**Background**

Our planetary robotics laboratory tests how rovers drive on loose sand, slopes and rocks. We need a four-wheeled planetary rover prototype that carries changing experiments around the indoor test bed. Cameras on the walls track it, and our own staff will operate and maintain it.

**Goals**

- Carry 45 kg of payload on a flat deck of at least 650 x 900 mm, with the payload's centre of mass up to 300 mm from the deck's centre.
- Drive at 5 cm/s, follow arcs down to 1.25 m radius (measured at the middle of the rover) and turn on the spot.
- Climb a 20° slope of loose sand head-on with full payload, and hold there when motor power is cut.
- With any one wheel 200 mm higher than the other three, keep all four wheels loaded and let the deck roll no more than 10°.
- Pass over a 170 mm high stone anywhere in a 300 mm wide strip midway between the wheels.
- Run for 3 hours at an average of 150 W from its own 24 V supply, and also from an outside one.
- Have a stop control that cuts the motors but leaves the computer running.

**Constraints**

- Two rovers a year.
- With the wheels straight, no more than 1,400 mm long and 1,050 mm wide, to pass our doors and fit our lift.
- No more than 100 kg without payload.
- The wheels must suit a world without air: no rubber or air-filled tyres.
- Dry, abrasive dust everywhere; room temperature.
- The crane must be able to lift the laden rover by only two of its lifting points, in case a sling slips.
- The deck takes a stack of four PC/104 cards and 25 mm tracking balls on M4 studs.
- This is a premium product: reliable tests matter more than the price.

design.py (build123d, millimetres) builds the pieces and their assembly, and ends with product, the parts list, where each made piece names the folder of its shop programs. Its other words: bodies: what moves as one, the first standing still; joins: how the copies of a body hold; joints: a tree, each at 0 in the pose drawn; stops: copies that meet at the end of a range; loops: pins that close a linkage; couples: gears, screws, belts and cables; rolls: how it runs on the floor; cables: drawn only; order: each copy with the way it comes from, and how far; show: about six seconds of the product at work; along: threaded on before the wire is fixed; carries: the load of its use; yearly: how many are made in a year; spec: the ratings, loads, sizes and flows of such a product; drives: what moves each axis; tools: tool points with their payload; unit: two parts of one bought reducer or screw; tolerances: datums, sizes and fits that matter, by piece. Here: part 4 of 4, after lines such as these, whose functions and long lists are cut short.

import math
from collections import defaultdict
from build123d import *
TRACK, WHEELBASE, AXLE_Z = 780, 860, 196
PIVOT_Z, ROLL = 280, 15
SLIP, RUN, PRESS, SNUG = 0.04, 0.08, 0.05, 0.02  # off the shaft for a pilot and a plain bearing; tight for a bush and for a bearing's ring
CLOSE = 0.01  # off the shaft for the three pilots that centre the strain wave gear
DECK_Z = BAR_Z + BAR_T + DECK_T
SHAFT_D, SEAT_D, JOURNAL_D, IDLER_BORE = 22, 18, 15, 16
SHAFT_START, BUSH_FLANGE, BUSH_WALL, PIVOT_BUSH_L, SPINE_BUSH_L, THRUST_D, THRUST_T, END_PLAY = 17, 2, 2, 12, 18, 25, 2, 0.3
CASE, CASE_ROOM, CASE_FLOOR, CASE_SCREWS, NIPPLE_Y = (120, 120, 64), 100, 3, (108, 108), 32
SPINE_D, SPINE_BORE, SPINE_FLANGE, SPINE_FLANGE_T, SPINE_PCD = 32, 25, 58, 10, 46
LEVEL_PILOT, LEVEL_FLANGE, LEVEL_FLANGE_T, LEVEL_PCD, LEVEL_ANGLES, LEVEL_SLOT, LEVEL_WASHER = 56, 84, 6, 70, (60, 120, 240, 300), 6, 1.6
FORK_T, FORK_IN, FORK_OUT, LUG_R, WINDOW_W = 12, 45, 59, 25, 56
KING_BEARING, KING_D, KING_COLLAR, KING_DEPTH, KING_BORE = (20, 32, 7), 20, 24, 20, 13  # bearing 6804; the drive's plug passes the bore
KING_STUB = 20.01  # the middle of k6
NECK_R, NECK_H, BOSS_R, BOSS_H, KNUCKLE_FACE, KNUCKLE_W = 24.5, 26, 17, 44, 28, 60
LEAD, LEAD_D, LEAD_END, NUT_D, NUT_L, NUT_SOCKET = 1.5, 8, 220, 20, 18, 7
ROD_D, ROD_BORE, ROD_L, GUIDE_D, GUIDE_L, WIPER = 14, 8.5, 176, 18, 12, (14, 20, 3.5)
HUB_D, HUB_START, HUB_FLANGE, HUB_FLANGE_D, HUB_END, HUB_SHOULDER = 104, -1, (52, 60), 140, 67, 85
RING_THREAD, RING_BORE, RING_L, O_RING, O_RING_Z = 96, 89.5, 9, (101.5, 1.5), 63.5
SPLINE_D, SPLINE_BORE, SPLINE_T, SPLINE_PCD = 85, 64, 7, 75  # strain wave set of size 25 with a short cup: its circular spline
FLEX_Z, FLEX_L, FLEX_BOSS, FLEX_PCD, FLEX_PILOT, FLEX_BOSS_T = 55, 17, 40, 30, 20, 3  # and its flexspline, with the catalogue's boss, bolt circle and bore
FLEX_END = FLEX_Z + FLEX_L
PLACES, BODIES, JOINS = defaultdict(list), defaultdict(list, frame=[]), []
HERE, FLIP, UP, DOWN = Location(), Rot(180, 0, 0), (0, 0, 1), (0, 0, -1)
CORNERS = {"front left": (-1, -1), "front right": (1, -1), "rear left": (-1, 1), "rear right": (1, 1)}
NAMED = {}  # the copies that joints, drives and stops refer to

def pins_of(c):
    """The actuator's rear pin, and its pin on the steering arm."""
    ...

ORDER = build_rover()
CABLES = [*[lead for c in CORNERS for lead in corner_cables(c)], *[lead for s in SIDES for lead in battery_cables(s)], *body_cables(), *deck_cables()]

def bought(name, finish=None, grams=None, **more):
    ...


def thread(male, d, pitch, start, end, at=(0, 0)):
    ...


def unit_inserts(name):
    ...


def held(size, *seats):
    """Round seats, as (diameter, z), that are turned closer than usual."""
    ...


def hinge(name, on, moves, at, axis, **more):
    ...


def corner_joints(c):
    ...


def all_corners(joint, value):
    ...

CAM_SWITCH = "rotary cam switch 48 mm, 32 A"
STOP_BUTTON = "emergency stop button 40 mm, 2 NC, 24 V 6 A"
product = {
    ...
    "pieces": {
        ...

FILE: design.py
        "Computer": bought("fanless computer 12 V 15 W with CAN", "dark grey paint", 700, threads=unit_inserts("Computer")),
        "Radio": bought("radio modem 5 V 2 W", "blue paint", 90, threads=unit_inserts("Radio")),

        "Contactor": bought("contactor 24 V 40 A with coil diode", "black plastic", 330, threads=unit_inserts("Contactor")),
        "Fuse holder": bought("fuse holder, 4 ways, with two fuses of 30 A and two of 5 A", "black plastic", 90, threads=unit_inserts("Fuse holder")),
        "Ideal diodes": bought("two ideal diodes 24 V 30 A with a joined output", "aluminium", 120, threads=unit_inserts("Ideal diodes")),
        "Converter 12 V": bought("converter 24 V to 12 V 60 W", "aluminium", 150, threads=unit_inserts("Converter 12 V")),
        "Converter 5 V": bought("converter 24 V to 5 V 25 W", "aluminium", 130, threads=unit_inserts("Converter 5 V")),
        "Terminal strip": bought("terminal strip 40 A with blade-fuse ways and a minus bar", "grey plastic", 160, threads=unit_inserts("Terminal strip")),
        "Payload card": bought("PC/104 card 5 V 3 W", "#2f8f46 plastic", 35),  # its holes are drawn on a plain rectangle; the standard's lie a little out of square
        "Payload card parts": bought("PC/104 card 5 V 3 W", "black plastic", 45),
        "Inertial unit card": bought("inertial unit 5 V 1 W on its carrier", "#2f8f46 plastic", 15),
        "Inertial unit": bought("inertial unit 5 V 1 W on its carrier", "#b03040 paint", 60),
        "Interface card": bought("serial interface card 5 V 0.5 W", "#5a9a4a plastic", 20),
        "Pillar": bought("PC/104 spacer M3 x 15.24, hexagon, male and female", "stainless steel", 2, threads=[thread(True, 3, 0.5, 0, -6), thread(False, 3, 0.5, 15.24, 8.24)]),
        "Switch frame": bought(CAM_SWITCH, "black plastic", 20, threads=[thread(True, 22, 1, 0, -12)]),
        "Switch plate": bought(CAM_SWITCH, "#c8c9c8 plastic", 3),
        "Switch knob": bought(CAM_SWITCH, "black plastic", 10),
        "Switch contacts": bought(CAM_SWITCH, "dark grey plastic", 110, threads=[thread(False, 22, 1, 0, -11)]),  # three positions for the supply and two for the drives, in one size of case
        "Stop button": bought(STOP_BUTTON, "black plastic", 45, threads=[thread(True, 22, 1, 0, -14)]),
        "Stop button head": bought(STOP_BUTTON, "#d8363c plastic", 12),
        "Ready lamp": bought("pilot lamp 22 mm, green LED 24 V 20 mA", "#5df08c plastic", 22, threads=[thread(True, 22, 1, 0, -14)]),
        "Power lamp": bought("pilot lamp 12 mm, green LED 24 V 20 mA", "#5df08c plastic", 8, threads=[thread(True, 12, 1, 0, -14)]),
        "Indicator": bought("indicator LED 24 V 10 mA in an 8 mm holder", "chrome", 4, threads=[thread(True, 8, 0.75, 0, -10)]),
        "Charge indicator": bought("indicator LED, green, 24 V 10 mA in an 8 mm holder", "#8fe83a plastic", 4, threads=[thread(True, 8, 0.75, 0, -10)]),
        "Test button": bought("push button 8 mm, 24 V 1 A", "black plastic", 4, threads=[thread(True, 8, 0.75, 0, -10)]),
        "Toggle switch": bought("toggle switch 8 mm, 24 V 5 A", "chrome", 8, threads=[thread(True, 8, 0.75, 0, -10)]),
        "Voltmeter": bought("panel voltmeter 30 V for a 22 mm hole", "#1f3a2a plastic", 14, threads=[thread(True, 22, 1, 0, -14)]),
        "Panel socket": bought("round panel socket, 7 poles, 16 A, keyed", "black plastic", 20, threads=[thread(True, 22, 1, 0, -14), thread(True, 26, 1.5, 3, 12)]),
        "Supply socket": bought("round panel socket, 2 poles, 32 A, keyed", "black plastic", 22, threads=[thread(True, 22, 1, 0, -14), thread(True, 26, 1.5, 3, 12)]),
        "Panel plug": bought("round cable plug, 7 poles, 16 A, keyed", "black plastic", 28, threads=[thread(False, 26, 1.5, 0, 9)]),
        "Socket cap": bought("dust cap on a tether", "black plastic", 7, threads=[thread(False, 26, 1.5, 0, 9)]),
        "Metal socket": bought("metal panel socket, 4 poles, 16 A, keyed", "chrome", 16, threads=[thread(True, 12, 1, 0, -14), thread(False, 9, 0.75, 5, -5)]),
        "Ring nut M22": bought("knurled ring nut M22x1", "black plastic", 2, threads=[thread(False, 22, 1, 0, 6)]),
        "Thin nut M18": bought("panel nut M18x1", "chrome", 7, threads=[thread(False, 18, 1, 0, 4)]),
        "Thin nut M12": bought("ISO4035 M12x1"),
        "Thin nut M8": bought("ISO4035 M8x0.75"),
        "Nut M10, thread lock": bought("ISO4032 M10"),
        "Lock nut M5": bought("ISO7040 M5"),
        "Shaft screw, thread lock": bought("ISO4762 M6x16", "zinc steel"),
        "Level screw": bought("cap screw M6x16 with captive washer, ISO 10644", "zinc steel", 7, threads=[thread(True, 6, 1, 0, LEVEL_WASHER - 16)]),
        "Clinch nut M4": bought("CLINCH M4"),
        "Clinch nut M5": bought("CLINCH M5"),
        "Standoff M3x8": bought("STANDOFF M3x8"),
        "Standoff M4x12": bought("STANDOFF M4x12"),
        "Stud M5x12": bought("STUD M5x12"),
        "Set screw M4x4, thread lock": bought("ISO4026 M4x4"),
        "Tread rivet": bought("RIVET 2.5x2.8", "stainless steel"),  # drawn as set
        "Latch rivet": bought("RIVET 3x3.5", "stainless steel"),
        "Strip screw, thread lock": bought("ISO7380 M5x8", "stainless steel"),
        "Countersunk screw M4x10": bought("ISO10642 M4x10", "stainless steel"),
        "Button screw M3x6, thread lock": bought("ISO7380 M3x6", "stainless steel"),
        "Button screw M4x8, thread lock": bought("ISO7380 M4x8", "stainless steel"),
        "Button screw M4x10, thread lock": bought("ISO7380 M4x10", "stainless steel"),
        "Button screw M5x8, thread lock": bought("ISO7380 M5x8", "stainless steel"),
        "Button screw M5x12, thread lock": bought("ISO7380 M5x12", "stainless steel"),
        "Button screw M5x16, thread lock": bought("ISO7380 M5x16", "stainless steel"),
        "Button screw M6x25": bought("ISO7380 M6x25", "stainless steel"),
        "Cap screw M3x45": bought("ISO4762 M3x45", "zinc steel"),
        "Cap screw M4x8, thread lock": bought("ISO4762 M4x8", "zinc steel"),
        "Cap screw M4x12": bought("ISO4762 M4x12", "zinc steel"),
        "Cap screw M4x14": bought("ISO4762 M4x14", "zinc steel"),
        "Cap screw M5x35": bought("ISO4762 M5x35", "zinc steel"),
        "Cap screw M5x60": bought("ISO4762 M5x60", "zinc steel"),
        "Cap screw M6x16": bought("ISO4762 M6x16", "zinc steel"),
        "Cap screw M6x20": bought("ISO4762 M6x20", "zinc steel"),
        "Cap screw M6x25": bought("ISO4762 M6x25", "zinc steel"),
        "Cap screw M8x20": bought("ISO4762 M8x20", "zinc steel"),
        "Cap screw M8x25": bought("ISO4762 M8x25", "zinc steel"),
    },
    "tolerances": {
        "Kingpin": held("js6", (KING_STUB, FORK_OUT - 3), (KING_D + PRESS, BOSS_H - KING_DEPTH / 2)),
        "Idler pin": held("js6", (IDLER_BORE + PRESS, CASE[0] / 2 - 4)),
        "Pivot bush": held("js6", (JOURNAL_D + 2 * BUSH_WALL + PRESS, PIVOT_BUSH_L / 2)),
        "Spine bush": held("js6", (SPINE_BORE + PRESS, SPINE_BUSH_L / 2)),
        "Rod guide": held("js6", (GUIDE_D + PRESS, GUIDE_L / 2)),
        "Drive housing": held("js6", (FLEX_PILOT - CLOSE, FLEX_Z + 1)),
        "Output hub": held("js6", (HUB_D - CLOSE, HUB_FLANGE[1] + 1.5)),
        "Hub cap": held("JS6", (HUB_D, O_RING_Z), (SPLINE_D + CLOSE, FLEX_END - 2)),
    },
    "bodies": BODIES,
    "joins": JOINS,
    "joints": [
        hinge("front roll", "frame", "front axle", (0, -WHEELBASE / 2, PIVOT_Z), (0, 1, 0), range=[-ROLL, ROLL], holds_by="load"),  # the ground sets it
        hinge("rear roll", "frame", "rear axle", (0, WHEELBASE / 2, PIVOT_Z), (0, 1, 0)),
        *[hinge(f"{side} idler", "frame", f"{side} idler", (0, 0, PIVOT_Z), (1, 0, 0)) for side in ("left", "right")],
        *[joint for c in CORNERS for joint in corner_joints(c)],
    ],
    # The rear axle meets its own two buffers at the same angles; only the front pair is listed
    "stops": [{"joint": "front roll", "at": at, "between": [NAMED[c, "tube"], NAMED[c, "buffer"]]} for c, at in (("front left", ROLL), ("front right", -ROLL))],
    "loops": [{"between": [f"{c} rod", f"{c} knuckle"], "at": list(pins_of(c)[1]), "axis": list(UP)} for c in CORNERS],
    "couples": [
        {"follows": "right idler", "drive": "front roll", "ratio": 1, "between": [NAMED["right", "gear"], NAMED["front", "gear"]]},
        {"follows": "left idler", "drive": "front roll", "ratio": -1, "between": [NAMED["left", "gear"], NAMED["front", "gear"]]},
        {"follows": "rear roll", "drive": "right idler", "ratio": -1, "between": [NAMED["rear", "gear"], NAMED["right", "gear"]]},
        *[{"follows": f"{c} rotor", "drive": f"{c} wheel", "ratio": 101, "between": NAMED[c, "reducer"], "unit": True} for c in CORNERS],
        *[{"follows": f"{c} screw", "drive": f"{c} rod", "ratio": -360 / LEAD, "between": NAMED[c, "lead"], "unit": True} for c in CORNERS],
    ],
    "drives": [
        *[{"joint": f"{c} wheel", "by": NAMED[c, "drive"], "rated": 45, "peak": 70, "speed": 15, "brake": True} for c in CORNERS],
        # The screw is greased: at its current limit the steering then gives 64 N m straight ahead and 48 at full lock (37 if it runs dry); one peak stands for all angles
        *[{"joint": f"{c} steering", "by": NAMED[c, "steering"], "rated": 30, "peak": 40, "speed": 5} for c in CORNERS],
    ],
    "rolls": {"along": [0, -1, 0], "wheels": [[f"{c} wheel", *NAMED[c, "treads"]] for c in CORNERS]},
    "tools": [{"on": "Deck plate-1", "at": [0, 0, DECK_Z], "payload_kg": 45}],
    "carries": [{"on": ["Deck plate-1"], "newtons": 440}],
    # Battery rail, 24 V 20 A peak: the supply switch (32 A) picks the packs or the outside socket, never both, and feeds the terminal strip (red).
    # An ideal diode for each pack lets both feed the rail together, and keeps one from charging the other.
    # Each source has its own 30 A fuse ahead of the switch: the packs' common one and the outside supply's lie in the fuse holder, and each pack has another inside. Plugs and sockets bear 32 or 35 A, and the leads are 4 mm2.
    # Every way of the strip has a smaller fuse, which opens first. A 5 A fuse for each pack guards its charging socket, lamps and meter.
    # Motor rail, 24 V 16 A peak: from a 20 A way of the strip through the contactor to the four wheel controllers (red, a lead of 1.25 mm2 to each), each with its own 5 A fuse.
    # Stop circuit, 24 V 0.2 A: a 2 A way of the strip, drive switch, stop button, enable toggle, contactor coil, minus bar (grey). When it opens, the motors lose
    # power and the brakes close; when it closes again, the controllers wait for the computer. The ready lamp lies across the motor rail, the power lamp on a 2 A way.
    # 12 V 5 A: from its converter, on a 5 A way, to the computer. 5 V 5 A: from its converter, fed from a 2 A way by the pale lead, to the radio and the cards on the deck (violet).
    # The socket in the end cover has a 5 A way. The radio's coaxial lead goes up to the antenna on the deck.
    # Each controller: drive motor, brake (0.15 A) and encoder by the 7 mm cable; steering motor and encoder by the 5 mm cable; the kingpin's angle sensor by the 3 mm cable.
    # It holds the motors' current to 2.5 A (drive) and 1.2 A (steering) by a shunt, whatever the computer asks; its bridges chop by themselves at 2.8 and 1.4 A, and it resets them after a short.
    # The three cables come with their 12 mm plugs on, which pass every hole on their way, and plug in under the floor. CAN runs from the computer through all four controllers (violet). No fan.
    "cables": CABLES,
    "order": ORDER,  # the leads of each corner are drawn through tube and housing before its steering head is bolted on; they have no steps here
    "show": [
        {"move": {"roll": 600}, "seconds": 2},
        {"move": {f"{c} steering": -28 if sx < 0 else 15 for c, (sx, _) in CORNERS.items()}, "seconds": 0.9},
        {"move": all_corners("steering", 49), "seconds": 1.2},
        {"move": all_corners("steering", 0), "seconds": 0.8},
        {"move": {"roll": 0}, "seconds": 1.6},
    ],
    "spec": {
        "size": [950, 1270, None], "volts": 24,
        "grams": 85000, "watts": 150, "run_hours": 3,
        # two eyes may have to carry the laden rover alone, with its payload off centre
        "loads": [{"on": "Lifting eye-1", "newtons": 821, "way": list(UP)}, {"joint": "front left wheel", "newton_metres": 70}, {"joint": "front left steering", "newton_metres": 40}],
    },
}
